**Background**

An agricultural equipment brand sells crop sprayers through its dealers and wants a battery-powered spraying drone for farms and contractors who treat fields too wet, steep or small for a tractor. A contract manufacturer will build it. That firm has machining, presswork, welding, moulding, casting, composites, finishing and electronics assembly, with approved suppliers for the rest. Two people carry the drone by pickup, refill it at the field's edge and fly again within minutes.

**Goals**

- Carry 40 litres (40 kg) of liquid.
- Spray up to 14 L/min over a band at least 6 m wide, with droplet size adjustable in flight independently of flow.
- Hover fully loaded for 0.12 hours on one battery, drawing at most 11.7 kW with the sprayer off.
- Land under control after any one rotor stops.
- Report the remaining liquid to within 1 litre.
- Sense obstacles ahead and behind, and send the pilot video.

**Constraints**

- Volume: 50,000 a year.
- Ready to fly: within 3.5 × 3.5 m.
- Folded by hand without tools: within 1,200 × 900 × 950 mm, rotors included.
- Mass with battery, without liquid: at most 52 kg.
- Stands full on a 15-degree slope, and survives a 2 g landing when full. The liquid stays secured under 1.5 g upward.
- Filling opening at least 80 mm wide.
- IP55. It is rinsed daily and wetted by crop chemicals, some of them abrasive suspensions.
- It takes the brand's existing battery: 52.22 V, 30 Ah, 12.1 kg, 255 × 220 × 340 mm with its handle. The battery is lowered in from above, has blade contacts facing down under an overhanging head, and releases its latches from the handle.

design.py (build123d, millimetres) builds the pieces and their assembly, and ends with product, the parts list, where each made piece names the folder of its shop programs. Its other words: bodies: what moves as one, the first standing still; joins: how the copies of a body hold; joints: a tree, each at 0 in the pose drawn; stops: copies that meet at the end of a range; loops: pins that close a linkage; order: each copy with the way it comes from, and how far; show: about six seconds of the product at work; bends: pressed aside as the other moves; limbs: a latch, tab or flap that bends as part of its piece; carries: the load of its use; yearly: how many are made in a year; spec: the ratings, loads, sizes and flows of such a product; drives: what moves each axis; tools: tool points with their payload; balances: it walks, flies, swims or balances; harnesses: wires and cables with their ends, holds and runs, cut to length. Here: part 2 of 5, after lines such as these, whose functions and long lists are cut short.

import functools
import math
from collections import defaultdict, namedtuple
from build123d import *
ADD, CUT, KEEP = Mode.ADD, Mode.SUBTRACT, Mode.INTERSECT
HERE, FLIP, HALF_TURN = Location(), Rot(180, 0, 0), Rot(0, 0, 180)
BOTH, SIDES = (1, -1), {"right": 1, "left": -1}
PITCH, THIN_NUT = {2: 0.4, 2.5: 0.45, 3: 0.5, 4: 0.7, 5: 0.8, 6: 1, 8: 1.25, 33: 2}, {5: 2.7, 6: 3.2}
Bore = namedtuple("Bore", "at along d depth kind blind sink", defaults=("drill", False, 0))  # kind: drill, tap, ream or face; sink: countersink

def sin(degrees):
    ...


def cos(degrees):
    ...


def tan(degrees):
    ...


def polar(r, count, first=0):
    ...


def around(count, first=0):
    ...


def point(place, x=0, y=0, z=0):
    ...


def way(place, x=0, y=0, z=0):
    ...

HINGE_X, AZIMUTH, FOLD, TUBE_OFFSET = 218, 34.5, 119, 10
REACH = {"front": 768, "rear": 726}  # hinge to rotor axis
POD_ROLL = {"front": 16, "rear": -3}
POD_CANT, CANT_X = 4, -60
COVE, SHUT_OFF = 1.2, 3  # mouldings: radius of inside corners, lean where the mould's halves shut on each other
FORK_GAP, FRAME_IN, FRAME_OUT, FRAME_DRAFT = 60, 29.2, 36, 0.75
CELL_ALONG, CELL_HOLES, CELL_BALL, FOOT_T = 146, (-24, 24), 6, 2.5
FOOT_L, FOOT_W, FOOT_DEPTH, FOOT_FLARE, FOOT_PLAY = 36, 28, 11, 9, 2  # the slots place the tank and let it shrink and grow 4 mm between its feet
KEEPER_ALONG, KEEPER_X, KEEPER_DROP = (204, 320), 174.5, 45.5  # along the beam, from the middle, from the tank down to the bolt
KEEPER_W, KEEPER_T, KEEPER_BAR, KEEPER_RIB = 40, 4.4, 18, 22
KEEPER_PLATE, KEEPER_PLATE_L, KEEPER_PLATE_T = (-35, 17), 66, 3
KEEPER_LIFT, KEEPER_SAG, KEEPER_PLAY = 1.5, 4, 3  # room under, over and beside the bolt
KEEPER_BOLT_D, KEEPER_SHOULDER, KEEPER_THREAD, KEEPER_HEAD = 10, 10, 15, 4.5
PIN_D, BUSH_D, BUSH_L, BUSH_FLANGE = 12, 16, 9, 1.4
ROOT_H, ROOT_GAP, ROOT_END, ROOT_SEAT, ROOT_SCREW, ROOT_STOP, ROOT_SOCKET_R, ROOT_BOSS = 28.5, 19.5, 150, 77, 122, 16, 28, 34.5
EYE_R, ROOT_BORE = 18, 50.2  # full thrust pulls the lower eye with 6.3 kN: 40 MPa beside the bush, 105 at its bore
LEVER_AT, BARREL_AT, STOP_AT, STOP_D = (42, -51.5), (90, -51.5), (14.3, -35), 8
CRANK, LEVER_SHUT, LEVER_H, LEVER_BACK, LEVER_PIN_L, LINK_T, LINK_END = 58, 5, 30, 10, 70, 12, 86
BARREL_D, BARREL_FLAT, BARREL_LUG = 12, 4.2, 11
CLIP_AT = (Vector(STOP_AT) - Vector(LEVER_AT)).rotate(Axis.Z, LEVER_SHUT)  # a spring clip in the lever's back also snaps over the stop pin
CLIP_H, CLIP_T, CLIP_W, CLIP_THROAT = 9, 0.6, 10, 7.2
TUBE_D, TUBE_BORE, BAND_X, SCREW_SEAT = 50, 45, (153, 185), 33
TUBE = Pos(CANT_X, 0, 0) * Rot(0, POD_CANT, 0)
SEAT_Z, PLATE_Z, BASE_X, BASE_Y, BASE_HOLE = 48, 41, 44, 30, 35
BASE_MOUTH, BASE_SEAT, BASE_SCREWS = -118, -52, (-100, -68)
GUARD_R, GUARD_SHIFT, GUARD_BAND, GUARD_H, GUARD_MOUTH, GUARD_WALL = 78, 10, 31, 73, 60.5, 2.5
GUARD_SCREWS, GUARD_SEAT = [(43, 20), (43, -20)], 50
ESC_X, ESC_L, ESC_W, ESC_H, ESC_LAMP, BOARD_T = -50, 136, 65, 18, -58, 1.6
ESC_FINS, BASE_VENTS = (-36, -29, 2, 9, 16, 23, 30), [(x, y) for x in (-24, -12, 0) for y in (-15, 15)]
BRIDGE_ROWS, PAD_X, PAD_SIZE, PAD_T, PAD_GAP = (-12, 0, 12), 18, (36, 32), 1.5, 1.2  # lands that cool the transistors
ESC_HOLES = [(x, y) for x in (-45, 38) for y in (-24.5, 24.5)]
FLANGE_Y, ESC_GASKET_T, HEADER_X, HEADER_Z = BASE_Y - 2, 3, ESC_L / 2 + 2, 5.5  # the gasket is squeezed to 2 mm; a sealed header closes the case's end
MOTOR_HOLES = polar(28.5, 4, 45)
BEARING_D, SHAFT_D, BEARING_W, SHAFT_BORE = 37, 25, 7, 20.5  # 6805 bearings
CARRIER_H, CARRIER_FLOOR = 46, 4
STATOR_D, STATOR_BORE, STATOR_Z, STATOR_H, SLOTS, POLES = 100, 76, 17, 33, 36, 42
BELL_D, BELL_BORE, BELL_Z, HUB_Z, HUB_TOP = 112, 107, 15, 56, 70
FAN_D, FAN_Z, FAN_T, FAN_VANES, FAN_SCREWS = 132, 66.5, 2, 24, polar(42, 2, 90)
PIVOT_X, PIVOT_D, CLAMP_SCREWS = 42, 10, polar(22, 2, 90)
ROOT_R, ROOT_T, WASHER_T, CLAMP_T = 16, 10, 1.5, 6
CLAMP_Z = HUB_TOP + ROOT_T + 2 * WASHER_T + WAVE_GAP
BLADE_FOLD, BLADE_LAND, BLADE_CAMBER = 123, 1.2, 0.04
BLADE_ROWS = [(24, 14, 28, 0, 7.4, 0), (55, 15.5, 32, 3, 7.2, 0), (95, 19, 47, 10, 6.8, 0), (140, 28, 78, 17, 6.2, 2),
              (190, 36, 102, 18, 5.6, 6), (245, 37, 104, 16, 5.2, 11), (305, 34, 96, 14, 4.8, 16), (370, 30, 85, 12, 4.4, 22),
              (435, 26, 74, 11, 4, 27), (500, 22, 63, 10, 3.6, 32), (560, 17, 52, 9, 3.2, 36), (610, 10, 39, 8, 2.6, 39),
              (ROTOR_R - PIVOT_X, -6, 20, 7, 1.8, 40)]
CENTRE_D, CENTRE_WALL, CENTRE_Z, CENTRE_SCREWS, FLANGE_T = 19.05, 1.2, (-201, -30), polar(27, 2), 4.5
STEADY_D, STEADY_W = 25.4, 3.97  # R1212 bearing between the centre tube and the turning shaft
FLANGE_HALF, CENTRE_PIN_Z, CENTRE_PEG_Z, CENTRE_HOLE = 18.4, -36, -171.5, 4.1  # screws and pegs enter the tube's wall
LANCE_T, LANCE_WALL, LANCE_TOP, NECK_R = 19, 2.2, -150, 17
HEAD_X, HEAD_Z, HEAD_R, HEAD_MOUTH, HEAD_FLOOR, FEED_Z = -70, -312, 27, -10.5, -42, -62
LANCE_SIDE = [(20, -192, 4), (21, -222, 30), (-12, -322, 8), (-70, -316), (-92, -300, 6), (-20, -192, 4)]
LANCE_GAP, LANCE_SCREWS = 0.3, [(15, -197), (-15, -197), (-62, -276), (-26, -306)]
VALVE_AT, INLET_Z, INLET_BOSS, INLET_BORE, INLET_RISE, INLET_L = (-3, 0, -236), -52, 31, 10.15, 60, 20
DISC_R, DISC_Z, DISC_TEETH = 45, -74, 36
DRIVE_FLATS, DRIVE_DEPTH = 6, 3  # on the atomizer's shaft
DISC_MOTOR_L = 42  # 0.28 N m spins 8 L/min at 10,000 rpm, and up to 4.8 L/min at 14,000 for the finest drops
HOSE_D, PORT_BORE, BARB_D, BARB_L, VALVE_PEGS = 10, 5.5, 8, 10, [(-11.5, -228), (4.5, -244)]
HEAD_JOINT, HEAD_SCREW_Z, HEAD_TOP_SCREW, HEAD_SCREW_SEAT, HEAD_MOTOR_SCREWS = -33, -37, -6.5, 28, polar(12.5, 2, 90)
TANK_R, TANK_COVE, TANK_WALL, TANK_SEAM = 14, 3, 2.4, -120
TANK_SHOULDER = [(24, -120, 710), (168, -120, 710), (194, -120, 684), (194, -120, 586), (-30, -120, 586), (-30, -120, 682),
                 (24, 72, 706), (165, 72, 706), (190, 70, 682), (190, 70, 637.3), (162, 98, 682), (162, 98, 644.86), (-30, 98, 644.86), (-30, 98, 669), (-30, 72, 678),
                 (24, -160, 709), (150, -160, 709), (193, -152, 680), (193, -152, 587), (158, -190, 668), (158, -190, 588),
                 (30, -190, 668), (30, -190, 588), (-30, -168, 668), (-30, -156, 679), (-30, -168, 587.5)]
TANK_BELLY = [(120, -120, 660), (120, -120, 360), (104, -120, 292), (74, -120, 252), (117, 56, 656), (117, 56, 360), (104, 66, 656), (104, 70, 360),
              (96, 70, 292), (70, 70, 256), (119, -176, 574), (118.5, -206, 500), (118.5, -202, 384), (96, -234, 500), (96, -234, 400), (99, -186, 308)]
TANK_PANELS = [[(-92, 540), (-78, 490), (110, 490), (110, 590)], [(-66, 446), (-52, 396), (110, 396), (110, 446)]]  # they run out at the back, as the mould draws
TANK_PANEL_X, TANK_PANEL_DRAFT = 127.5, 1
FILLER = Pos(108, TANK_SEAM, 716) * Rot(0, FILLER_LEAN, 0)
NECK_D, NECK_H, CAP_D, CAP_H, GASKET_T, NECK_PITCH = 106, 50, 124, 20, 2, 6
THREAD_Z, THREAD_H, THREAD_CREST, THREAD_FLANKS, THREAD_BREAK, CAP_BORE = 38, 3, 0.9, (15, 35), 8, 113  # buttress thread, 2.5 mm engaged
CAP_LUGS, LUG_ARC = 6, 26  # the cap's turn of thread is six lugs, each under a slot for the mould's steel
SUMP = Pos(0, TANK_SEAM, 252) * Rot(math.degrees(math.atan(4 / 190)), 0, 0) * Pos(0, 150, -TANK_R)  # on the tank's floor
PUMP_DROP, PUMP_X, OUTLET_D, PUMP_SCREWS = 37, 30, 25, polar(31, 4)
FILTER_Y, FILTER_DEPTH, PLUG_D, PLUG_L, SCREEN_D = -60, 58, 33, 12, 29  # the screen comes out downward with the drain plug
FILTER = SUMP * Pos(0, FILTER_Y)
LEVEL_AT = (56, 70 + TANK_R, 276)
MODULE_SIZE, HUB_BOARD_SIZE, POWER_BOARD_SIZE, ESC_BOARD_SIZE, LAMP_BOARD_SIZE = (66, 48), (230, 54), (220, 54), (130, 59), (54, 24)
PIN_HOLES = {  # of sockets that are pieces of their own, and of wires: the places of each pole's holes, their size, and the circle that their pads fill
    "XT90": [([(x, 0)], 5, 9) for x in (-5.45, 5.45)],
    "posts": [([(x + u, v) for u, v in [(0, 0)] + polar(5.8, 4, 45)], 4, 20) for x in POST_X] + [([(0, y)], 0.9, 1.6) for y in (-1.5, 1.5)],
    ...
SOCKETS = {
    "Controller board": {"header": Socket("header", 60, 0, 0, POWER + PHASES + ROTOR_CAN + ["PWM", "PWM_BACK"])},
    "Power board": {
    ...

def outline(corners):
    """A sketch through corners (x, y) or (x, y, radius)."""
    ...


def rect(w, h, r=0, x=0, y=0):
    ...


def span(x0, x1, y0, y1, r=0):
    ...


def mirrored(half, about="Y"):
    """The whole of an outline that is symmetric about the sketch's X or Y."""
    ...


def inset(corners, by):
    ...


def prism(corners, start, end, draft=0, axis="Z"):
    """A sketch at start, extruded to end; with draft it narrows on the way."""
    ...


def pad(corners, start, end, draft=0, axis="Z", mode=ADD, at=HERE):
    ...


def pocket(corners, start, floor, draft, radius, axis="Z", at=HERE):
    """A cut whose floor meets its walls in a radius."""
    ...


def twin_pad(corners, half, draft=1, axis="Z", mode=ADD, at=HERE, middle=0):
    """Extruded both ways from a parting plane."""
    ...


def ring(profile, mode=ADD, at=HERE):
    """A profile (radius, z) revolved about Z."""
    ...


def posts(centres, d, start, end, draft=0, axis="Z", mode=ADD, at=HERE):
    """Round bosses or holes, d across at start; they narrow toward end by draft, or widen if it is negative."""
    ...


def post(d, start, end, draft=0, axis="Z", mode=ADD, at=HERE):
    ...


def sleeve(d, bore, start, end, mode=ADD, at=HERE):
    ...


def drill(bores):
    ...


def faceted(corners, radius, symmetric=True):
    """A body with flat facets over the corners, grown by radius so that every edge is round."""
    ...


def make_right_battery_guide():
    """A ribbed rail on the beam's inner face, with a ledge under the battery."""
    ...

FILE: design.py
def make_left_battery_guide():
    with BuildPart() as guide:
        add(make_right_battery_guide())
        mirror(about=Plane.YZ, mode=Mode.REPLACE)
    return guide.part


# ---- Hinge and lock
ROOT_BORES = [Bore((ROOT_SCREW, -TUBE_OFFSET, side * ROOT_BOSS), (0, 0, -side), 4, 10, "tap") for side in BOTH]
ROOT_OUTLINE = [(-EYE_R, EYE_R + 0.5, EYE_R), (ROOT_SEAT, EYE_R + 0.5), (ROOT_SEAT, -38), (ROOT_STOP, -38), (ROOT_STOP, -27), (-EYE_R, -12, EYE_R)]
ROOT_POCKETS = [span(x, x + 16, low, high, 2.5) for x in (21, 39, 57) for low, high in ((-35, -11), (-9, 15.5))]
ROOT_DISH = [(3 - EYE_R, EYE_R - 2.5, EYE_R - 3), (18, EYE_R - 2.5, 2.5), (18, -26, 2.5), (3 - EYE_R, -10, EYE_R - 3)]
ROOT_WALL = ROOT_SEAT - 3.5
ROOT_CORE = [(0, ROOT_WALL - 1.5), (18, ROOT_WALL - 1.5), (18.3, ROOT_SEAT), (23.4, ROOT_SEAT), (24.8, ROOT_END + 1), (0, ROOT_END + 1)]
ROOT_WAYS = [(span(low, high, -ROOT_GAP, ROOT_GAP, r), -EYE_R - 2, end, 0.6, "X") for low, high, r, end in ((-35.5, 16, 2, ROOT_WALL), (-45, -20, 0, 46), (0, 25, 0, 42))]
ROOT_SLOT = span(BARREL_AT[0] - 20, BARREL_AT[0] + 30, -5.2, 5.2), BARREL_AT[1] - 12, -38.5  # between the lugs


def make_arm_root(raw=False):
    along_tube = Pos(0, -TUBE_OFFSET) * Rot(0, 90, 0)
    (x, y), r, lug = BARREL_AT, ROOT_SOCKET_R, BARREL_LUG
    with BuildPart() as root:
        twin_pad(ROOT_OUTLINE, ROOT_H)
        for side in BOTH:
            for pocket in ROOT_POCKETS:
                pad(pocket, side * ROOT_H, side * (ROOT_GAP + 2), 3, mode=CUT)
            pad(ROOT_DISH, side * ROOT_H, side * (ROOT_H - 2.5), 5, mode=CUT)
            post(BUSH_D + 7, side * ROOT_H, side * (ROOT_H - 3), -5)
        ring([(0, ROOT_WALL), (r + 0.3, ROOT_WALL + 0.6), (r + 0.3, ROOT_SEAT + 1), (r, ROOT_SEAT + 3), (r, ROOT_END - 0.2), (0, ROOT_END + 0.6)], at=along_tube)
        twin_pad([(x - lug, -34), (x - lug, y - lug, lug - 0.1), (x + lug, y - lug, lug), (x + 26, -34)], 9.5)  # lugs for the lock's barrel
        for side in BOTH:
            posts([(ROOT_SCREW, -TUBE_OFFSET)], 8.4, side * ROOT_BOSS, side * 26, -3)
            pad(span(ROOT_SEAT - 1, ROOT_SCREW, -TUBE_OFFSET - 1.4, -TUBE_OFFSET + 1.4), side * 26, side * (r + 2.5), 3)
        for room in ROOT_WAYS:  # the cables' way between the cheeks, open toward the frame
            pad(*room, CUT)
        pad(*ROOT_SLOT, 1.5, "Y", CUT)
        ring(ROOT_CORE, CUT, along_tube)
        posts([STOP_AT], STOP_D + 0.16, -ROOT_H, ROOT_H, mode=CUT)  # the cheeks bed on the stop pin
        for side in BOTH:
            post(BUSH_D - 0.8, side * ROOT_H, side * (ROOT_GAP - 1), 2.5, mode=CUT)
        if not raw:
            post(ROOT_BORE, ROOT_SEAT, ROOT_END + 1, mode=CUT, at=along_tube)
            post(BUSH_D, -ROOT_H, ROOT_H, mode=CUT)
            posts([BARREL_AT], BARREL_D, -12, 12, mode=CUT)
            drill(ROOT_BORES)
    return root.part


BUSH_PROFILE = [(PIN_D / 2 + 0.02, BUSH_FLANGE), (11, BUSH_FLANGE), (11, 0), (BUSH_D / 2 + 0.03, 0), (BUSH_D / 2 + 0.03, -BUSH_L), (PIN_D / 2 + 0.02, -BUSH_L)]
PIN_L, PIN_R = 2 * FRAME_OUT - 0.3, PIN_D / 2 - 0.015
PIN_PROFILE = [(0, 3.5), (8.5, 3.5), (9.5, 2.5), (9.5, 0), (PIN_R, 0), (PIN_R, 0.6 - PIN_L), (PIN_R - 0.6, -PIN_L), (0, -PIN_L)]
PIN_BORES = [Bore((0, 0, -PIN_L), (0, 0, 1), 6, 13, "tap", True)]
LINK_PIN_PROFILE = [(0, 2), (4.5, 2), (5, 1.5), (5, 0), (3, 0), (3, -22.2), (2.5, -22.2), (2.5, -22.95), (3, -22.95), (3, -24.5), (2.5, -25), (0, -25)]
BARREL_R = BARREL_D / 2 - 0.05
BARREL_PROFILE = [(0, 9.5), (BARREL_R - 0.5, 9.5), (BARREL_R, 9), (BARREL_R, -9), (BARREL_R - 0.5, -9.5), (0, -9.5)]
BARREL_BORES = [Bore((BARREL_R, 0, 0), (-1, 0, 0), 9, BARREL_R - BARREL_FLAT), Bore((BARREL_FLAT, 0, 0), (-1, 0, 0), 5.2, BARREL_R + BARREL_FLAT)]


def turned(profile, bores=()):
    with BuildPart() as piece:
        with BuildSketch(Plane.XZ):
            add(outline(profile))
        revolve(axis=Axis.Z)
        if bores:
            drill(bores)
    return piece.part


def make_hinge_bush():
    return turned(BUSH_PROFILE)


def make_hinge_pin():
    return turned(PIN_PROFILE, PIN_BORES)


def make_link_pin():
    return turned(LINK_PIN_PROFILE)


def make_lock_barrel():
    return turned(BARREL_PROFILE, BARREL_BORES)


CLIP = Plane(CLIP_AT, x_dir=-CLIP_AT, z_dir=CLIP_AT.rotate(Axis.Z, -90)).location * Pos(0, 0, -CLIP_H)  # its mouth faces along the lever's swing
LEVER_BORES = [Bore((0, 0, LEVER_H), (0, 0, -1), STOP_D + 0.03, 2 * LEVER_H, "ream"), Bore((-CRANK, 0, 11), (0, 0, -1), 6.1, 22), Bore(CLIP.position, way(CLIP, z=-1), 3, 7, "tap")]
LEVER_SIDE = [(8.5, 0), (8, 6, 3), (3, LEVER_BACK, 3), (-66, LEVER_BACK, 6), (-73.5, 3), (-73.7, 0), (-73, -7, 3), (-40, -8), (3, -8.5, 3), (8, -5, 3)]
LEVER_CHANNEL = mirrored([(14, LEVER_H - 4), (-11, LEVER_H - 4, 3), (-45, LINK_T / 2 + 0.7, 8), (-78, LINK_T / 2 + 0.7)], "X"), -10, 7, 1.5, "Y"


def make_lock_lever(raw=False):
    """A channel that points along -X from its pivot; the link lies between its cheeks."""
    with BuildPart() as lever:
        twin_pad(mirrored([(9, LEVER_H), (-12, LEVER_H, 6), (-46, 11, 6), (-74, 11, 3)], "X"), LEVER_BACK, 1, "Y")
        pad(LEVER_SIDE, -40, 40, mode=KEEP)
        pad(*LEVER_CHANNEL, CUT)
        pad(rect(19, CLIP_W + 6, 3, CLIP_AT.X - 2.3), 7.5, 0.8, 3, "Y")
        with BuildPart(mode=CUT):  # the clip's pocket
            pad(rect(14, CLIP_W + 1.2, 0.6, CLIP_AT.X - 2.3), LEVER_BACK, 3.4, 3, "Y")
            pad(rect(30, 30), 0, -10, mode=CUT, at=CLIP)
        if not raw:
            drill(LEVER_BORES)
    return lever.part


LINK_OUTLINE = [(-6.3, 6.3, 6.2), (4, 6.3, 6), (19, -2.5, 20), (46, -7.8, 10), (63, -7.8, 4), (69, 4.5, 2), (LINK_END, 4.5), (LINK_END, -6),
                (71, -21, 12), (40, -21, 30), (3, -6.3, 10), (-6.3, -6.3, 6.2)]  # bowed round the lever's pin
LINK_BORES = [Bore((LINK_END, 0, 0), (-1, 0, 0), 5, 12.5, "tap", True)]
LINK_EYE = 8


def make_lock_link(raw=False):
    with BuildPart() as link:
        pad(LINK_OUTLINE, -LINK_T / 2, LINK_T / 2)
        post(LINK_EYE, -LINK_T, LINK_T, mode=CUT)
        if not raw:
            drill(LINK_BORES)
    return link.part


def arm_tube(end, side):
    """Bought carbon tube, cut and drilled; X is measured from the hinge. The outer holes set the pod's roll."""
    base = REACH[end] + CANT_X
    with BuildPart() as tube:
        sleeve(TUBE_D, TUBE_BORE, ROOT_SEAT, base + BASE_SEAT, at=Rot(0, 90, 0) * Rot(0, 0, 90))
        posts([(ROOT_SCREW, 0)], 4.2, -TUBE_D, TUBE_D, mode=CUT)
        posts([(base + x, 0) for x in BASE_SCREWS], 5.2, -TUBE_D, TUBE_D, mode=CUT, at=Rot(side * POD_ROLL[end], 0, 0))
    return tube.part


def make_front_right_tube():
    return arm_tube("front", 1)


def make_front_left_tube():
    return arm_tube("front", -1)


def make_rear_right_tube():
    return arm_tube("rear", 1)


def make_rear_left_tube():
    return arm_tube("rear", -1)


def make_arm_band():
    """Guards the tube where the cradle grips it."""
    with BuildPart() as band:
        sleeve(TUBE_D + 2, TUBE_D - 0.1, *BAND_X, at=Rot(0, 90, 0) * Rot(0, 0, 90))
    return band.part


# ---- Pod
def esc_place(side):
    """The top of a speed controller's board, beside the tube."""
    return TUBE * Rot(-90 * side, 0, 0) * Pos(ESC_X, 0, BASE_Y + BOARD_T)


BASE_TUBE_BORE = TUBE_D + 0.06
BASE_CORE = [(0, BASE_MOUTH - 1), (24.6, BASE_MOUTH - 1), (23.3, BASE_SEAT), (22.9, BASE_SEAT), (21.4, 26), (0, 26)]
BASE_SIDE_BORES = [Bore(point(esc_place(side), x, y, -BOARD_T), (0, -side, 0), 3, 7, "tap", True) for side in BOTH for x, y in ESC_HOLES]
BASE_SIDE_BORES += [Bore((x, side * GUARD_SEAT, z), (0, -side, 0), 4, 9, "tap", True) for side in BOTH for x, z in GUARD_SCREWS]
BASE_SIDE_BORES += [Bore(point(TUBE, x, 0, side * SCREW_SEAT), way(TUBE, z=-side), 5, SCREW_SEAT - TUBE_D / 2 + 1.5, "tap") for side in BOTH for x in BASE_SCREWS]


def make_motor_base(raw=False):
    """Two motor seats on an open box, and the tube's socket between the controllers' flanges."""
    with BuildPart() as base:
        twin_pad(rect(2 * BASE_X, 2 * SEAT_Z + 2, 4), 40, 1, "Y")
        pad(mirrored([(50, BASE_Y), (32, BASE_Y), (16, 39.5), (-16, 39.5), (-32, FLANGE_Y), (-50, FLANGE_Y)], "X"), -60, 60, mode=KEEP)
        twin_pad(span(BASE_MOUTH, 21, -SCREW_SEAT, SCREW_SEAT, 1.5), FLANGE_Y, 1, "Y", at=TUBE)
        for side in BOTH:
            pad(span(BASE_MOUTH + 3, 13, 3 - SCREW_SEAT, SCREW_SEAT - 3, 2), side * BASE_Y, side * 1.5, 1, "Y", CUT, TUBE)
        twin_pad(rect(8, 4), 4, 1, "Y", at=[TUBE * Pos(x, 0, side * (SCREW_SEAT - 4)) for x in BASE_SCREWS for side in BOTH])
        posts(BASE_VENTS, 8, -SCREW_SEAT, 1.5 - SCREW_SEAT, 5, mode=CUT, at=TUBE)  # blind, so that the controllers stay dry
        post(TUBE_D + 6, BASE_MOUTH + 1, 20, axis="X", at=TUBE)
        for side in BOTH:
            pad(rect(9.5, 11, 2.5), side, side * FLANGE_Y, 1, "Y", at=[TUBE * Pos(ESC_X + x, 0, z + math.copysign(1.4, z)) for x, z in ESC_HOLES])
            posts(ESC_HOLES, 7, side * FLANGE_Y, side * BASE_Y, 3, "Y", at=TUBE * Pos(ESC_X, 0))
            pad(rect(2 * BASE_X - 6.6, 2 * PLATE_Z + 1.4, 4), side * 40, 0, 1, "Y", CUT)
        for side in BOTH:
            posts(GUARD_SCREWS, 7.5, side * GUARD_SEAT, 0, -1, "Y")
            pad(rect(PAD_SIZE[0], 5.4, 1.5), side * 16, side * (BASE_Y - PAD_GAP), 1, "Y", at=[TUBE * Pos(ESC_X + PAD_X, 0, z) for z in BRIDGE_ROWS])
        along_tube = TUBE * Rot(0, 90, 0)
        ring(BASE_CORE, CUT, along_tube)
        if not raw:
            pad(rect(400, 200), -SEAT_Z, SEAT_Z, mode=KEEP)
            post(BASE_TUBE_BORE, BASE_MOUTH - 1, BASE_SEAT, mode=CUT, at=along_tube)
            post(BASE_HOLE, -SEAT_Z, SEAT_Z, mode=CUT)
            posts(MOTOR_HOLES, 5, -SEAT_Z, SEAT_Z, mode=CUT)
            posts(CENTRE_SCREWS, 4, -SEAT_Z, 0, mode=CUT)
            posts(CENTRE_SCREWS, 9, 0, SEAT_Z, mode=CUT)  # the driver's way to the screws below
            drill(BASE_SIDE_BORES)
    return base.part


GUARD_NOTCH = span(-100, -28.5, -SCREW_SEAT - 3.3, SCREW_SEAT + 3.3, 4), 0, BASE_Y + BOARD_T + ESC_H + 0.6, SHUT_OFF, "Y"  # round the controllers


def guard_body(wall):
    rows = [(-GUARD_H - wall, 0, GUARD_MOUTH - 1.4 * wall), (-GUARD_BAND, GUARD_SHIFT, GUARD_R - wall)]
    rows += [(-z, x, r) for z, x, r in rows[::-1]]
    return Solid.make_loft([Pos(x, 0, z) * Rot(0, 0, -90) * Wire.make_circle(r) for z, x, r in rows], ruled=True)


def make_motor_guard():
    with BuildPart() as guard:
        add(guard_body(0))
        ring([(GUARD_MOUTH - 1, GUARD_H), (GUARD_MOUTH + 3, GUARD_H - 1.4, 1), (GUARD_MOUTH + 3, GUARD_H - 4.2, 1), (GUARD_MOUTH - 1, GUARD_H - 5)], at=[HERE, FLIP])  # beads
        add(guard_body(GUARD_WALL), mode=CUT)
        with BuildPart(mode=ADD):
            posts(GUARD_SCREWS, 13, GUARD_SEAT, GUARD_R, -1.5, "Y")
            add(guard_body(GUARD_WALL / 2), mode=KEEP)
        pad(rect(220, 2 * GUARD_H - 0.4), 0.1, 90, 1, "Y", KEEP)
        pad(*GUARD_NOTCH, CUT)
        posts(GUARD_SCREWS, 8.6, GUARD_SEAT + GUARD_WALL, GUARD_R + 2, -1.5, "Y", CUT)
        posts(GUARD_SCREWS, 4.5, 0, GUARD_R, axis="Y", mode=CUT)
    return guard.part


CASE_ROOM = rect(ESC_L - 4, ESC_W - 4, 2), -BOARD_T, ESC_H - 2, 1.5
HEADER_SECTION = mirrored([(26.6, -BOARD_T), (25.4, 12.5, 2)])
ESC_GASKET = rect(ESC_L, ESC_W, 3), rect(ESC_L - 5.4, ESC_W - 5.4, 2)


def make_controller_case():
    with BuildPart() as case:
        pad(rect(ESC_L, ESC_W, 4), -BOARD_T, ESC_H, 1.5)
        chamfer(case.faces().sort_by(Axis.Z)[-1].edges(), 1.5)
        pad(*CASE_ROOM, mode=CUT)
        pad(HEADER_SECTION, ESC_L / 2 - 4, HEADER_X, axis="X", mode=CUT)
        pad(rect(3, ESC_W - 6, 1), ESC_H, ESC_H + 7, 3, at=[Pos(x, 0) for x in ESC_FINS])
        pad(rect(11, 12.8, 2.5), ESC_H - 1.8, 0, 2, at=[Pos(x, y + math.copysign(0.9, y)) for x, y in ESC_HOLES])
        posts(ESC_HOLES, 6.2, 3, ESC_H + 1, -2.5, mode=CUT)
        posts(ESC_HOLES, 3.4, 0, 3, mode=CUT)
        pad(rect(9, 40, 2, ESC_LAMP), ESC_H - 3, ESC_H + 1, 2, mode=CUT)
    return case.part


def gasket(outside, inside, thickness):
    with BuildPart() as frame:
        pad(outside, 0, thickness)
        pad(inside, 0, thickness, mode=CUT)
    return frame.part


def make_controller_gasket():
    return gasket(*ESC_GASKET, ESC_GASKET_T)


HEADER_WAYS = {"supply": 7.5, "motor": -12.5, "signals": 20.5}  # the middle of each group of sockets


def make_controller_header():  # its contacts and moulded-on seal are drawn as one solid with the housing
    socket = SOCKETS["Controller board"]["header"]
    with BuildPart() as header:
        pad(HEADER_SECTION, ESC_BOARD_SIZE[0] / 2 + 0.3, HEADER_X, axis="X")
        pad(span(socket.x - 3.5, HEADER_X, -24.5, 24.5), 0, 2 * HEADER_Z)
        solder_pins(PIN_HOLES["header"], socket_place(socket))
        posts([(places[0][1], HEADER_Z) for places, _, _ in PIN_HOLES["header"][:5]], 5, HEADER_X, HEADER_X - 9, axis="X", mode=CUT)
    return header.part


def make_arm_lens():
    with BuildPart() as lens:
        pad(rect(15, 54, 4), 0, 13, 4)
        fillet(lens.faces().sort_by(Axis.Z)[-1].edges(), 2.5)
        pocket(rect(11, 50, 2), 0, 11, 4, 1)
    return lens.part


# ---- Motor and rotor
SEAT_R = BEARING_D / 2 - 0.01  # N7
CARRIER_BORE = [(SEAT_R + 0.5, 0), (SEAT_R, 0.5), (SEAT_R, BEARING_W), (17, BEARING_W), (17, CARRIER_H - BEARING_W),
                (SEAT_R, CARRIER_H - BEARING_W), (SEAT_R, CARRIER_H - 0.5), (SEAT_R + 0.5, CARRIER_H)]
CARRIER_R = STATOR_BORE / 2 - 0.02


def make_stator_carrier(raw=False):
    with BuildPart() as carrier:
        ring([(16.6, -0.5), (40.3, -0.5), (39.8, STATOR_Z + 0.4), (38.9, STATOR_Z + 0.4), (38.4, CARRIER_H), (35.6, CARRIER_H), (34.6, CARRIER_FLOOR, 1),
              (22.4, CARRIER_FLOOR, 1), (21.4, CARRIER_H), (16.6, CARRIER_H), (16, CARRIER_H / 2)])
        pad(span(20, 37, -2, 2), CARRIER_FLOOR, CARRIER_H - 6, 1.2, at=around(4))
        if not raw:
            ring([(0, -1), (45, -1), (45, 0), *CARRIER_BORE, (0, CARRIER_H)], CUT)
            ring([(45, STATOR_Z), (CARRIER_R, STATOR_Z), (CARRIER_R, CARRIER_H - 0.5), (CARRIER_R - 0.5, CARRIER_H), (45, CARRIER_H)], CUT)
            drill(CARRIER_BORES)
    return carrier.part


CARRIER_BORES = [Bore((x, y, 0), (0, 0, 1), 5.5, CARRIER_FLOOR) for x, y in MOTOR_HOLES]


def make_stator():
    """Bought, wound: the lamination stack with one coil on each tooth."""
    with BuildPart() as stator:
        ring([(STATOR_BORE / 2 + 0.5, STATOR_Z), (STATOR_D / 2, STATOR_Z), (STATOR_D / 2, STATOR_Z + STATOR_H), (STATOR_BORE / 2, STATOR_Z + STATOR_H), (STATOR_BORE / 2, STATOR_Z + 0.5)])
        coil = [(3.2, STATOR_Z - 2), (1.6, STATOR_Z - 3.5), (-1.6, STATOR_Z - 3.5), (-3.2, STATOR_Z - 2)]
        pad(coil + [(y, 2 * STATOR_Z + STATOR_H - z) for y, z in coil[::-1]], 41.5, 48.5, axis="X", at=around(SLOTS))
    return stator.part


def make_magnet_ring():
    """Bought: the steel bell with its magnets."""
    with BuildPart() as bell:
        sleeve(BELL_D, BELL_BORE, BELL_Z, HUB_Z)
        pad(span(STATOR_D / 2 + 0.6, BELL_BORE / 2 + 0.5, -3.2, 3.2), STATOR_Z, STATOR_Z + STATOR_H, at=around(POLES))
    return bell.part


HUB_BORES = [Bore((x, y, HUB_TOP), (0, 0, -1), 8, HUB_TOP - HUB_Z + 1, "tap", sink=PIVOT_D) for x, y in polar(PIVOT_X, 2)]
HUB_BORES += [Bore((x, y, HUB_TOP), (0, 0, -1), 5, HUB_TOP - HUB_Z + 1, "tap") for x, y in CLAMP_SCREWS]
HUB_BORES += [Bore((x, y, FAN_Z), (0, 0, -1), 3, FAN_Z - HUB_Z + 1, "tap") for x, y in FAN_SCREWS]
HUB_DECK, HUB_SPIGOT, HUB_NOSE = HUB_Z + 2.5, BELL_BORE / 2 - 0.02, 14.3


def make_rotor_hub(raw=False):
    with BuildPart() as hub:
        ring([(12, CARRIER_H - 0.4), (HUB_NOSE, CARRIER_H - 0.4), (HUB_NOSE + 0.1, CARRIER_H + 1), (17, CARRIER_H + 3), (17.4, HUB_Z - 1, 1), (50.6, HUB_Z - 1), (51, HUB_Z - 4.5),
              (53.9, HUB_Z - 4.5), (54.1, HUB_Z - 0.4), (FAN_D / 2 + 0.3, HUB_Z - 0.4), (FAN_D / 2 + 0.4, HUB_DECK), (18.4, HUB_DECK, 1), (18, HUB_TOP), (12, HUB_TOP), (11.6, HUB_DECK)])
        posts(polar(PIVOT_X, 2), 17, HUB_TOP, HUB_DECK, -2)
        posts(CLAMP_SCREWS, 10, HUB_TOP, HUB_DECK, -2)
        posts(FAN_SCREWS, 7, FAN_Z, HUB_DECK, -2)
        pad(span(16, 36, -2.5, 2.5), HUB_DECK, FAN_Z - 0.5, 2, at=around(2))
        pad([(26, -7, 2), (47, -16, 3), (47, 16, 3), (26, 7, 2)], HUB_Z - 1.5, HUB_DECK + 0.5, 3, mode=CUT, at=around(4, 45))  # cooling air
        posts(polar(PIVOT_X, 2), 5, HUB_DECK, HUB_TOP, -2.5, mode=CUT)
        posts(CLAMP_SCREWS, 2.9, HUB_DECK, HUB_TOP, -2, mode=CUT)
        if not raw:
            ring([(0, CARRIER_H - 1), (20, CARRIER_H - 1), (20, CARRIER_H), (SHAFT_D / 2, CARRIER_H), (SHAFT_D / 2, HUB_TOP), (0, HUB_TOP)], CUT)
            ring([(HUB_SPIGOT - 0.5, HUB_Z - 4.5), (HUB_SPIGOT, HUB_Z - 4), (HUB_SPIGOT, HUB_Z), (FAN_D / 2, HUB_Z), (FAN_D / 2, HUB_TOP), (70, HUB_TOP), (70, HUB_Z - 4.5)], CUT)
            drill(HUB_BORES)
    return hub.part


SHAFT_R, SHAFT_END, CIRCLIP_D, CIRCLIP_T = SHAFT_D / 2 - 0.012, -3.5, 23.9, 1.2  # DIN 471 groove; the f6 journals slide into their bearings, with low-strength retaining compound
SHAFT_PRESS, SHAFT_TOP = SHAFT_D / 2 + 0.025, HUB_TOP + 2.5 + STEADY_W
SHAFT_OUTSIDE = [(SHAFT_R - 0.5, SHAFT_END), (SHAFT_R, SHAFT_END + 0.5), (SHAFT_R, CARRIER_H + 0.5), (SHAFT_PRESS, CARRIER_H + 1), (SHAFT_PRESS, HUB_TOP), (14, HUB_TOP), (14, SHAFT_TOP)]
STEADY_R = STEADY_D / 2 - 0.008
STEADY_SEAT = [(STEADY_R + 0.3, SHAFT_TOP), (STEADY_R, SHAFT_TOP - 0.3), (STEADY_R, SHAFT_TOP - STEADY_W), (11.7, SHAFT_TOP - STEADY_W), (11.7, SHAFT_TOP - STEADY_W - 0.5),
               (SHAFT_BORE / 2, SHAFT_TOP - STEADY_W - 0.5)]


def make_motor_shaft():
    with BuildPart() as shaft:
        ring([(SHAFT_BORE / 2, SHAFT_END), *SHAFT_OUTSIDE, *STEADY_SEAT])
        sleeve(SHAFT_D + 1, CIRCLIP_D, -CIRCLIP_T - 0.1, 0, CUT)
    return shaft.part


def make_fan_cover():
    with BuildPart() as fan:
        sleeve(FAN_D, 37.6, FAN_Z, FAN_Z + FAN_T)
        pad(span(53, FAN_D / 2 - 0.3, -0.9, 0.9), FAN_Z, HUB_DECK, 1, at=around(FAN_VANES, 7.5))
        posts(polar(PIVOT_X, 2), 18, FAN_Z, HUB_TOP, mode=CUT)
        posts(CLAMP_SCREWS, 11.4, FAN_Z, HUB_TOP, mode=CUT)
        posts(FAN_SCREWS, 3.4, FAN_Z, HUB_TOP, mode=CUT)
    return fan.part

def make_blade_clamp():
    top = CLAMP_Z + CLAMP_T
    with BuildPart() as clamp:
        pad(mirrored([(PIVOT_X + 14, 11, 11), (0, 32, 22), (-PIVOT_X - 14, 11, 11)], "X"), CLAMP_Z, top, 4)
        post(35.4, HUB_TOP, CLAMP_Z, -1.5)
        posts(CLAMP_SCREWS, 10, HUB_TOP, CLAMP_Z, -1.5)
        ring([(0, HUB_TOP), (14.4, HUB_TOP), (13.8, CLAMP_Z), (14.1, top), (0, top)], CUT)  # centred by the shaft's head
        for end in (HUB_TOP, top):
            posts(CLAMP_SCREWS, 5.3, CLAMP_Z, end, -2, mode=CUT)
        posts(polar(PIVOT_X, 2), PIVOT_D + 0.1, CLAMP_Z, top, -2, mode=CUT)
        pad([(19, -17, 2), (31, -13, 2), (31, 13, 2), (19, 17, 2)], top, top - 3, 5, mode=CUT, at=around(2))
    return clamp.part


BOLT_SHOULDER, BOLT_THREAD, BOLT_RELIEF, BOLT_NECK = CLAMP_Z + CLAMP_T - HUB_TOP, 14, 2.7, 4 - 0.325 * PITCH[8]
BOLT_PROFILE = [(0, 5), (7.5, 5), (8.5, 4), (8.5, 0), (PIVOT_D / 2, 0), (PIVOT_D / 2, -BOLT_SHOULDER), (BOLT_NECK, BOLT_NECK - PIVOT_D / 2 - BOLT_SHOULDER),  # the cone seats in the hub
                (BOLT_NECK, -BOLT_SHOULDER - BOLT_RELIEF), (4, -BOLT_SHOULDER - BOLT_RELIEF), (4, -BOLT_SHOULDER - BOLT_THREAD), (0, -BOLT_SHOULDER - BOLT_THREAD)]
BOLT_KEY, BOLT_KEY_Z = 6, 1


def make_blade_bolt():
    with BuildPart() as bolt:
        ring(BOLT_PROFILE)
        pad(polar(BOLT_KEY / 2 / cos(30), 6), BOLT_KEY_Z, 6, mode=CUT)
    return bolt.part


def make_blade_washer():
    with BuildPart() as washer:
        sleeve(26, PIVOT_D + 0.3, 0, WASHER_T)
    return washer.part


AEROFOIL = [(0, 0), (0.05, 0.52), (0.17, 0.9), (0.35, 1), (0.6, 0.8), (0.82, 0.42), (1, 0)]  # share of chord, share of thickness


def blade_line(row, skin):
    """Points from leading to trailing edge: skin 1 is the back, -1 the face, 0 the camber line."""
    x, lead, chord, pitch, thickness, rise = row
    camber = BLADE_CAMBER * chord * min(pitch / 10, 1)
    return [Vector(x, lead - u * chord, rise + (0.45 - u) * chord * tan(pitch) + camber * (4 * u * (1 - u) - 0.6) + skin * (BLADE_LAND + full * (thickness - BLADE_LAND)) / 2)
            for u, full in AEROFOIL]


def blade_section(row):
    back, face = blade_line(row, 1), blade_line(row, -1)[::-1]
    return Face(Wire([Edge.make_spline(back), Edge.make_line(back[-1], face[0]), Edge.make_spline(face), Edge.make_line(face[-1], back[0])]))


def make_ccw_blade():
    with BuildPart() as blade:
        loft([blade_section(row) for row in BLADE_ROWS])
        twin_pad([(-ROOT_R, -ROOT_R, ROOT_R - 0.1), (34, -ROOT_R, 1), (34, ROOT_R, 1), (-ROOT_R, ROOT_R, ROOT_R - 0.1)], ROOT_T / 2, 2)
        post(PIVOT_D + 0.2, -ROOT_T, ROOT_T, mode=CUT)
        for side in BOTH:  # the root is cored under its washers
            face, web = side * ROOT_T / 2, side * 2
            with BuildPart(mode=CUT):
                pad([(-12.4, -12.4, 12.3), (32.6, -12.4, 2), (32.6, 12.4, 2), (-12.4, 12.4, 12.3)], face, web, 2)
                post(PIVOT_D + 7, face, web, -2, mode=CUT)
                pad(rect(80, 2.6), web, face, 2, mode=CUT, at=around(4)[:2])
    return blade.part


def make_cw_blade():
    with BuildPart() as blade:
        add(make_ccw_blade())
        mirror(about=Plane.XZ, mode=Mode.REPLACE)
    return blade.part


# ---- Lance and atomizer
HEAD = Pos(HEAD_X, 0, HEAD_Z)
INLET = Pos(INLET_BOSS + 6.5, 0, INLET_Z) * Rot(0, 90 - INLET_RISE, 0)
CENTRE_BORES = [Bore((0, side * CENTRE_D / 2, z), (0, -side, 0), CENTRE_HOLE, 2) for z in (CENTRE_PIN_Z, CENTRE_PEG_Z) for side in BOTH]
FLANGE_BORES = [Bore((0, side * FLANGE_HALF, CENTRE_PIN_Z), (0, -side, 0), 4, FLANGE_HALF - CENTRE_D / 2 + 0.5, "tap") for side in BOTH]
FLANGE_BORE, FLANGE_NOSE = CENTRE_D + 0.06, -PLATE_Z - 3.5
SHAFT_CLEAR = 1.5  # round the turning end of the lower motor's shaft


def make_centre_tube():
    with BuildPart() as tube:
        sleeve(CENTRE_D, CENTRE_D - 2 * CENTRE_WALL, *CENTRE_Z)
        drill(CENTRE_BORES)
    return tube.part


def make_centre_flange(raw=False):
    """Hangs and clocks the centre tube; its underside follows the draft of the motor base's floor."""
    top, fall = FLANGE_T - PLATE_Z, -PLATE_Z - 40 * tan(1)
    with BuildPart() as flange:
        pad(mirrored([(33, 6, 4), (12, FLANGE_HALF + 0.1, 8), (-12, FLANGE_HALF + 0.1, 8), (-33, 6, 4)], "X"), fall, top, 1)
        pad(rect(9, 2 * FLANGE_HALF + 0.2, 1), fall, CENTRE_Z[1], 1)
        post(25.6, top, CENTRE_Z[1], 2)
        pad([(0, -PLATE_Z), (40, fall), (40, FLANGE_NOSE), (-40, FLANGE_NOSE), (-40, fall)], -40, 40, axis="X", mode=CUT)
        post(BASE_HOLE - 0.1, -PLATE_Z, FLANGE_NOSE, 2)
        post(SHAFT_D + 2 * SHAFT_CLEAR, FLANGE_NOSE, SHAFT_CLEAR - SEAT_Z - SHAFT_END, 10, mode=CUT)
        post(CENTRE_D - 0.4, CENTRE_Z[1], FLANGE_NOSE, 2, mode=CUT)
        posts(CENTRE_SCREWS, 4.5, fall, top, -2, mode=CUT)
        if not raw:
            post(FLANGE_BORE, FLANGE_NOSE, CENTRE_Z[1], mode=CUT)
            drill(FLANGE_BORES)
    return flange.part


HEAD_KEY = span(-3, 3, HEAD_R, HEAD_R + 2.5)


def hose_way(side):
    return span(-16, 30, -330, -264), 0, side * 13, SHUT_OFF, "Y"


def lance_skin(side):
    with BuildPart() as skin:
        pad(LANCE_SIDE, 0, side * LANCE_T, 2, "Y")
        fillet(skin.faces().sort_by(Axis.Y)[-(side > 0)].edges(), 3)
        ring([(0, LANCE_TOP + 0.6), (NECK_R - 2.2, LANCE_TOP), (NECK_R - 1.7, LANCE_TOP - 1.8), (NECK_R - 2, LANCE_TOP - 2), (NECK_R - 2, LANCE_TOP - 20), (NECK_R - 0.5, LANCE_TOP - 20.2), (NECK_R - 2.2, -198), (0, -198)])
        ring([(0, 15), (HEAD_R - 3, 14), (HEAD_R + 4, 6), (HEAD_R + 4, HEAD_MOUTH), (0, HEAD_MOUTH - 1)], at=HEAD)
        for angle in range(-45, 46, 18):  # grip ribs on the neck
            pad(rect(2.6, 15, 1, NECK_R * sin(angle), LANCE_TOP - 30), side * 2, side * (NECK_R * cos(angle) + 0.2), 1, "Y")
    return skin.part


def lance_half(side, hole):
    grip = CENTRE_D / 2
    with BuildPart() as half:
        add(lance_skin(side))
        pocket(inset(LANCE_SIDE, LANCE_WALL), 0, side * (LANCE_T - LANCE_WALL), 2, LANCE_WALL / 2, "Y")
        neck = [(0, LANCE_TOP + 2), (grip, LANCE_TOP + 2)]  # three ribs grip the centre tube
        for top in (LANCE_TOP - 3, LANCE_TOP - 23):
            neck += [(grip, top), (12.6, top - 0.3), (12.6, top - 16.7), (grip, top - 17)]
        ring(neck + [(grip, -200), (0, -200)], CUT)
        posts([(0, CENTRE_PEG_Z)], CENTRE_HOLE - 0.2, side * (grip - CENTRE_WALL + 0.1), side * 13, -1, "Y")
        ring([(0, 12.5), (HEAD_R - 4, 11.5), (HEAD_R, 6), (HEAD_R, 0.2), (HEAD_R + 1.7, 0.05), (HEAD_R + 1.7, -3), (HEAD_R, -3.1), (HEAD_R, -14), (0, -14)], CUT, HEAD)
        pad(inset(HEAD_KEY, 0.05), -4, 1, at=HEAD * Rot(0, 0, 90 - 90 * side))
        posts([(0, HEAD_TOP_SCREW)], 3.2, side * (HEAD_R - 1), side * (HEAD_R + 5), -1, "Y", CUT, HEAD)
        pad(*hose_way(side), CUT)
        posts(LANCE_SCREWS, 7, 0, side * (LANCE_T - 2), -0.6, "Y")
        posts(VALVE_PEGS, 4.8, side * 11, side * (LANCE_T - 1), -2, "Y")
        posts(VALVE_PEGS, 2.9, side * 11, side * 8, 1, "Y")
        posts(LANCE_SCREWS, hole, side * (LANCE_T if hole > 3 else LANCE_T - 3), 0, -0.5, "Y", CUT)
        pad(span(-120, 40, -340, -140), side * LANCE_GAP / 2, -side * 40, axis="Y", mode=CUT)
    return half.part


def make_lance_body():
    return lance_half(1, 2.1)


def make_lance_lid():
    return lance_half(-1, 3.2)


def make_lance_collar():
    with BuildPart() as collar:
        ring([(NECK_R - 1.55, 0), (NECK_R + 0.4, 0), (NECK_R + 0.8, -20), (NECK_R - 1.7, -20), (NECK_R - 2.04, -3), (NECK_R - 2.03, -2.1), (NECK_R - 1.6, -2.1)])
        pad(span(NECK_R, NECK_R + 1.7, -1.1, 1.1), -20, -4, 1, at=around(24))
    return collar.part


HEAD_BORES = [Bore((0, side * (HEAD_R - 2), HEAD_SCREW_Z), (0, -side, 0), 2.3, 7) for side in BOTH]
HEAD_TOP_BORES = [Bore((0, side * HEAD_R, HEAD_TOP_SCREW), (0, -side, 0), 2.3, 7) for side in BOTH]


def make_atomizer_housing(raw=False):
    r = HEAD_R
    with BuildPart() as housing:
        ring([(r - 2.2, 0), (r + 1.6, 0), (r + 1.6, -3), (r, -3), (r - 0.4, HEAD_JOINT), (r - 2.62, HEAD_JOINT), (r - 2.77, HEAD_FLOOR),
              (22.82, HEAD_FLOOR), (22.78, HEAD_FLOOR - 3), (21, HEAD_FLOOR - 3), (20.9, HEAD_FLOOR, COVE), (6, HEAD_FLOOR),  # seat of a 45 x 2 O-ring
              (6, HEAD_FLOOR + 2.5), (r - 5, HEAD_FLOOR + 2.5, COVE), (r - 4.8, HEAD_JOINT + 1), (r - 2.6, HEAD_JOINT + 3.5, COVE)])
        pad(span(18.3, r - 3.5, -2.9, 2.9), HEAD_FLOOR + 2, HEAD_JOINT, 1, at=around(2, 90))
        pad(span(21.2, r - 1.2, -2.6, 2.6), HEAD_JOINT, -1, 0.6, at=around(2, 90))
        posts(HEAD_MOTOR_SCREWS, 3.4, HEAD_FLOOR, 0, mode=CUT)
        pad(HEAD_KEY, -3, 0, mode=CUT, at=around(2))  # notches for the lance's keys
        if not raw:
            drill(HEAD_BORES + HEAD_TOP_BORES)
    return housing.part


FEED_CHAMBER = [(0, HEAD_JOINT + 1), (HEAD_R - 2.4, HEAD_JOINT + 1), (HEAD_R - 2.58, HEAD_FLOOR - 2.6), (HEAD_R - 3.9, HEAD_FLOOR - 2.6),
                (HEAD_R - 4.1, FEED_Z + 3, COVE), (10.6, FEED_Z + 1.6, 2), (10.4, FEED_Z - 6), (0, FEED_Z - 6)]


def make_feed_cap():
    """Takes the liquid in at its side and lets it out round the shaft, into the disc's eye."""
    r = HEAD_R - 0.2
    with BuildPart() as cap:
        ring([(0, HEAD_JOINT + 0.6), (r, HEAD_JOINT - 0.1), (r, FEED_Z + 1), (13, FEED_Z - 0.5, COVE), (12.5, FEED_Z - 5), (0, FEED_Z - 5.5)])
        posts([(0, INLET_Z)], HOSE_D + 4.4, 20, INLET_BOSS, axis="X")
        for side in BOTH:
            posts([(0, HEAD_SCREW_Z)], 6.4, side * HEAD_SCREW_SEAT, side * 22, -2, "Y")
        ring(FEED_CHAMBER, CUT)
        posts([(0, INLET_Z)], INLET_BORE, 20, INLET_BOSS, axis="X", mode=CUT)
        posts([(0, HEAD_SCREW_Z)], 3.2, -30, 30, axis="Y", mode=CUT)
    return cap.part


def barb(tips, bead=0):
    """Turns the end of a spigot down to the barb for a 10 x 6.5 hose."""
    r = BARB_D / 2  # bought parts are drawn without their beads
    ring([(r - 0.1, 0), (r + bead, -3), (r, -3.1), (r, -BARB_L), (HOSE_D / 2 + 0.2, -BARB_L), (HOSE_D / 2 + 0.2, 0)], CUT, tips)


def make_hose_elbow():
    knee = Pos(INLET.position)
    with BuildPart() as elbow:
        for d, ball, mode in ((HOSE_D, 6.5, ADD), (PORT_BORE, 4.2, CUT)):
            add(knee * Solid.make_sphere(ball), mode=mode)
            post(d, -13, 0, axis="X", mode=mode, at=knee)
            post(d, 0, INLET_L, mode=mode, at=INLET)
        barb(INLET * Pos(0, 0, INLET_L))
    return elbow.part


def make_hose_clip():  # the hose's wall under the band is drawn as part of it
    with BuildPart() as clip:
        sleeve(HOSE_D + 1.6, BARB_D, -9, -4)
        pad(span(HOSE_D / 2 + 0.3, HOSE_D / 2 + 7, -0.4, 0.4), -9, -4, at=[Rot(0, 0, side * 28) for side in BOTH])
    return clip.part


def make_ear_clamp():  # pincers close its ear behind the bead; the hose's wall under the band is drawn as part of it
    with BuildPart() as clamp:
        sleeve(HOSE_D + 1, BARB_D, -9, -4)
        pad(span(HOSE_D / 2 - 0.2, HOSE_D / 2 + 3, -2, 2, 0.8), -9, -4)
        pad(span(HOSE_D / 2 + 0.6, HOSE_D / 2 + 2.5, -1.5, 1.5, 0.3), -9, -4, mode=CUT)
    return clamp.part


def make_lower_disc():
    top = DISC_Z + 2
    with BuildPart() as disc:
        ring([(2.55, DISC_Z), (DISC_R, DISC_Z), (DISC_R, top), (6, top, 2), (5.5, FEED_Z), (2.66, FEED_Z)])
        pad(rect(DRIVE_FLATS + 0.25, 14), FEED_Z, FEED_Z - DRIVE_DEPTH, 0.5, mode=CUT)
        pad(span(16, DISC_R - 7, -0.5, 0.5), top, top + 1.5, at=around(DISC_TEETH // 2, 5))  # the liquid runs out between these
        pad(span(DISC_R - 4, DISC_R - 1, -1, 1), top, top + 4, 2, at=around(DISC_TEETH))
    return disc.part


def make_upper_disc():
    z = DISC_Z + 6
    with BuildPart() as disc:
        ring([(14.5, z + 1.5), (DISC_R - 5.6, z), (DISC_R - 5.4, z - 0.8), (DISC_R - 4.1, z - 0.8), (DISC_R - 3.95, z),  # centred in the teeth
              (DISC_R, z), (DISC_R - 0.1, z + 3), (14.5, z + 4)])
    return disc.part


def make_atomizer_motor():
    with BuildPart() as motor:
        post(36, 0, DISC_MOTOR_L)
        post(8.1, 0, 20, mode=CUT)
        posts(HEAD_MOTOR_SCREWS, 3, 0, 7, mode=CUT)
    return motor.part


def make_atomizer_shaft():
    top, shoulder = HEAD_FLOOR + 22.4, FEED_Z - DRIVE_DEPTH
    with BuildPart() as shaft:
        ring([(0, top), (4, top), (4, shoulder), (2.5, shoulder), (2.5, DISC_Z - 14), (0, DISC_Z - 14)])
        pad(span(DRIVE_FLATS / 2, 5, -4, 4), shoulder, FEED_Z + 1, mode=CUT, at=around(2))
    return shaft.part


VALVE_IN, VALVE_OUT = 22, -40
VALVE_PORTS = [Pos(0, 0, VALVE_IN), Pos(0, 0, VALVE_OUT) * FLIP]


def make_solenoid_valve():
    with BuildPart() as valve:
        pad(rect(24, 22, 3), -14, VALVE_IN - BARB_L)
        post(HOSE_D, VALVE_OUT, VALVE_IN)
        posts([(0, -7)], 20, -10, -38, axis="X")
        post(PORT_BORE, VALVE_OUT, VALVE_IN, mode=CUT)
        posts([(x - VALVE_AT[0], z - VALVE_AT[2]) for x, z in VALVE_PEGS], 3, -12, 12, axis="Y", mode=CUT)
        barb(VALVE_PORTS)
    return valve.part


# ---- Tank
TANK_BORES = [Bore(FILTER.position, way(SUMP, z=1), OUTLET_D, 12), Bore(LEVEL_AT, (0, -1, 0), 16, 10)]


def creases(part):
    """Edges at which two faces meet at an angle."""
    normals = defaultdict(list)
    for face in part.faces():
        for edge in face.edges():
            normals[edge].append(face.normal_at(edge @ 0.5))
    return [edge for edge, ways in normals.items() if ways[0].get_angle(ways[-1]) > 20]


@functools.cache
def tank_skin(wall):
    """The tank's outside, or with wall the room inside it."""
    with BuildPart() as skin:
        add(faceted(TANK_SHOULDER, TANK_R - wall, symmetric=False))
        split(bisect_by=Plane.YZ)
        mirror(about=Plane.YZ)
        add(faceted(TANK_BELLY, TANK_R - wall))
        ring([(0, -30), (NECK_D / 2 - wall, -30), (NECK_D / 2 - wall, NECK_H), (0, NECK_H)], at=FILLER)
        fillet([edge for edge in creases(skin.part) if abs((edge @ 0.3).X) > 1 and edge.center().Z < 740], TANK_COVE + wall)
        for corners in TANK_PANELS:
            for side in BOTH:
                dish = [(side * (TANK_PANEL_X + TANK_R + rise - y * tan(TANK_PANEL_DRAFT)), y, z) for rise, grow in ((0, 0), (9, 22)) for y, z in inset(corners, -grow)]
                add(faceted(dish, TANK_R + wall, symmetric=False), mode=CUT)
    return skin.part


def thread_rib(r, height, z, start, arc):
    """A stretch of a thread that passes z at 0 degrees, on a wall of radius r; a negative height points inward."""
    path = Edge.make_helix(NECK_PITCH, NECK_PITCH * arc / 360, r)
    out = math.copysign(1, height)
    loaded, idle = (out * (THREAD_CREST / 2 + (abs(height) + 0.5) * tan(flank)) for flank in THREAD_FLANKS)
    section = [(r - out / 2, -loaded), (r + height, -out * THREAD_CREST / 2), (r + height, out * THREAD_CREST / 2), (r - out / 2, idle)]
    return Pos(0, 0, z + NECK_PITCH * start / 360) * Rot(0, 0, start) * Solid.sweep(Plane.XZ * outline(section), path, is_frenet=True)


def neck_thread(r, height, z):
    return [FILLER * thread_rib(r, height, z, 180 * k + THREAD_BREAK, 180 - 2 * THREAD_BREAK) for k in range(3)]


def tank_outside():
    return tank_skin(0) + neck_thread(NECK_D / 2, THREAD_H, THREAD_Z)


def make_tank():
    with BuildPart() as tank:
        add(tank_outside())
        add(tank_skin(TANK_WALL), mode=CUT)
        add(neck_thread(NECK_D / 2 - TANK_WALL, 0.6, THREAD_Z + 0.6), mode=CUT)  # the blown wall follows its thread
        drill(TANK_BORES)
    return tank.part


def make_tank_foot():
    """A ribbed plate, welded under the tank's shoulder to spread the load. Its socket funnels on to a load cell's ball, and is slotted toward the tank's middle."""
    seat = rect(2 * CELL_BALL + 0.8, 2 * (CELL_BALL + FOOT_PLAY) + 0.8, CELL_BALL)
    mouth = inset(seat, -FOOT_DEPTH * tan(FOOT_FLARE))
    with BuildPart() as foot:
        pad(rect(FOOT_L, FOOT_W, 4), 0, -FOOT_T, 2)
        pad(inset(mouth, -1.8), -FOOT_T, -FOOT_T - FOOT_DEPTH, 1)
        for side in BOTH:
            pad(rect(FOOT_L - 2, 2.2, 0, 0, side * 6), -FOOT_T, -FOOT_T - 6, 1)
        pad(mouth, -FOOT_T - FOOT_DEPTH, -FOOT_T, FOOT_FLARE, mode=CUT)
    return foot.part


KEEPER_SILL = -KEEPER_DROP - KEEPER_BOLT_D / 2 - KEEPER_LIFT
KEEPER_WINDOW = span(-KEEPER_BOLT_D / 2 - KEEPER_PLAY, KEEPER_BOLT_D / 2 + KEEPER_PLAY, KEEPER_SILL, KEEPER_BOLT_D / 2 + KEEPER_SAG - KEEPER_DROP, 4)
KEEPER_CORE = (KEEPER_WINDOW, -KEEPER_T / 2, KEEPER_PLATE_L, -0.5, "X")


def make_tank_keeper():
    """Its plate is hot-plate welded under the tank's shoulder, from wall to wall and in the feet's jig. The tongue's bevel leads it over the beam."""
    (inner, outer), under, tip = KEEPER_PLATE, -KEEPER_PLATE_T, KEEPER_SILL - KEEPER_BAR
    with BuildPart() as keeper:
        pad(span(inner, outer, -KEEPER_PLATE_L / 2, KEEPER_PLATE_L / 2, 4), 0, under, 2)
        pad(rect(KEEPER_T, KEEPER_W, 1), under, tip, 0.5)
        with BuildPart() as ribs:
            pad(span(inner + 2, outer - 3, -1.2, 1.2), under, under - KEEPER_RIB, 0.5, at=[Pos(0, k * (KEEPER_W / 2 - 4)) for k in (-1, 0, 1)])
            pad([(inner, 0), (inner, under - 1), (0, under - KEEPER_RIB), (outer - 2, under - 1), (outer - 2, 0)], -KEEPER_W, KEEPER_W, axis="Y", mode=KEEP)
        fillet(keeper.faces().filter_by_position(Axis.Z, under - 0.01, under + 0.01).sort_by(SortBy.AREA)[-1].inner_wires().edges(), COVE)
        pad(mirrored([(KEEPER_W, 0), (KEEPER_W, tip + KEEPER_W / 2 + 6), (KEEPER_W / 2 - 6, tip)]), -KEEPER_PLATE_L, KEEPER_PLATE_L, axis="X", mode=KEEP)
        pad([(-KEEPER_T, tip), (0, tip), (-KEEPER_T, tip + 12)], -KEEPER_W, KEEPER_W, axis="Y", mode=CUT)
        pad(*KEEPER_CORE, mode=CUT)
    return keeper.part


KEEPER_NECK, KEEPER_TIP, KEEPER_RELIEF, KEEPER_KEY, KEEPER_KEY_Z = 3 - 0.325 * PITCH[6], -KEEPER_SHOULDER - KEEPER_THREAD, -KEEPER_SHOULDER - 2.5, 5, 1
KEEPER_BOLT_PROFILE = [(0, KEEPER_HEAD), (7.5, KEEPER_HEAD), (8.5, KEEPER_HEAD - 1), (8.5, 0), (KEEPER_BOLT_D / 2, 0), (KEEPER_BOLT_D / 2, -KEEPER_SHOULDER),
                       (KEEPER_NECK + 0.6, -KEEPER_SHOULDER), (KEEPER_NECK, -KEEPER_SHOULDER - 1),
                       (KEEPER_NECK, KEEPER_RELIEF), (3, KEEPER_RELIEF), (3, KEEPER_TIP + 0.8), (2.3, KEEPER_TIP), (0, KEEPER_TIP)]


def make_keeper_bolt():
    """Its shoulder tightens on the rivet nut's flange, and a nylon patch locks its thread."""
    with BuildPart() as bolt:
        ring(KEEPER_BOLT_PROFILE)
        pad(polar(KEEPER_KEY / 2 / cos(30), 6), KEEPER_KEY_Z, KEEPER_HEAD, mode=CUT)
    return bolt.part


STRAINER_RIM, VENT_D, GASKET_D = 1, 4, (NECK_D, NECK_D - 14)
CAP_Z = NECK_H + STRAINER_RIM + GASKET_T - 0.3  # the gasket is squeezed 0.3
LUG_ANGLES, LUG_Z = [180 + 360 * (k + 0.5) / CAP_LUGS for k in range(CAP_LUGS)], THREAD_Z - 1.65 - CAP_Z


def lug_slots():
    """They lie outside the gasket's land, and widen upward where the mould's halves shut on each other."""
    inner, outer, arc, slots = CAP_BORE / 2 - THREAD_H - 0.1, CAP_BORE / 2 + 0.3, LUG_ARC + 1, []
    for middle in LUG_ANGLES:
        z = LUG_Z + NECK_PITCH * middle / 360
        section = Plane.XZ * outline([(inner, z), (outer, z), (outer + 0.3, 4), (inner - (4 - z) * tan(SHUT_OFF), 4)])
        sector = prism([(0, 0), *mirrored([(CAP_D, CAP_D * tan(arc / 2))], "X")], z, 4, -SHUT_OFF)
        slots.append(Rot(0, 0, middle) * (Rot(0, 0, -arc) * revolve(section, Axis.Z, 2 * arc, mode=Mode.PRIVATE).solid() & sector).solid())
    return slots


def make_tank_cap():
    r = CAP_BORE / 2
    with BuildPart() as cap:
        ring([(0, 3), (CAP_D / 2 - 2, 3), (CAP_D / 2, 0), (CAP_D / 2, -3), (r + 3.2, -3), (r + 2.9, 3 - CAP_H), (r + 0.3, 3 - CAP_H), (r, 0), (0, 0)])
        pad(span(r + 2, CAP_D / 2 - 0.3, -1.5, 1.5), -2, -12, 3, at=around(16))  # grip
        pad(rect(3.4, 76, 1.2), 3, 9, 3, at=[Pos(x, 0) for x in (-36, 20)])
        sleeve(GASKET_D[1] + 0.5, GASKET_D[1] - 3, 0, -2.8)  # the gasket is stretched over it
        add(lug_slots(), mode=CUT)
        add([thread_rib(r, -THREAD_H, LUG_Z, middle - LUG_ARC / 2, LUG_ARC) for middle in LUG_ANGLES])
        posts([(0, 0)] + polar(7, 4), VENT_D, 0, 3, -1, mode=CUT)  # air for 16 L/min, round the vent valve's stem
    return cap.part


def make_vent_valve():
    """Lets air into the tank and no liquid out."""
    r = VENT_D / 2
    return turned([(0, -2), (4, -2), (11, -0.6), (11, 0), (r, 0), (r, 3), (r + 0.7, 3), (1, 5), (0, 5)])


def make_cap_gasket():
    with BuildPart() as gasket:
        sleeve(*GASKET_D, 0, GASKET_T)
    return gasket.part


def make_inlet_strainer():  # its mesh is drawn as slots
    with BuildPart() as basket:
        ring([(52.5, 0), (52.5, STRAINER_RIM), (48.5, STRAINER_RIM), (40, -79), (0, -79), (0, -80), (41, -80), (49.6, 0)])
        pad(span(30, 55, -5, 5), -72, -14, mode=CUT, at=around(12))
    return basket.part


def make_outlet_strainer():  # its mesh is drawn as slots
    """Stands on the plug's spigot and meets the tank's floor round the outlet."""
    with BuildPart() as strainer:
        sleeve(SCREEN_D, OUTLET_D, PLUG_L - FILTER_DEPTH, -0.2)
        pad(span(8, SCREEN_D, -4.5, 4.5), PLUG_L - FILTER_DEPTH + 5, -4, mode=CUT, at=around(6, 30))
    return strainer.part


def make_drain_plug():
    r, spigot = PLUG_D / 2, OUTLET_D / 2 + 0.04
    with BuildPart() as plug:
        ring([(0, -4.5), (22, -4.5), (22, 0), (20.4, 0), (20.4, -2), (17.2, -2), (17.2, 0), (r, 0), (r, PLUG_L), (spigot, PLUG_L), (spigot, PLUG_L + 4), (0, PLUG_L + 4)])
        pad(rect(5, 42, 2), -4.5, -14, 3)
    return plug.part


def pump_place(side):
    return Pos(0, 0, -PUMP_DROP) * Rot(0, 90 * side, 0) * Pos(0, 0, PUMP_X)


SUMP_BORES = [Bore((0, FILTER_Y, -FILTER_DEPTH), (0, 0, 1), PLUG_D, PLUG_L, "tap")]
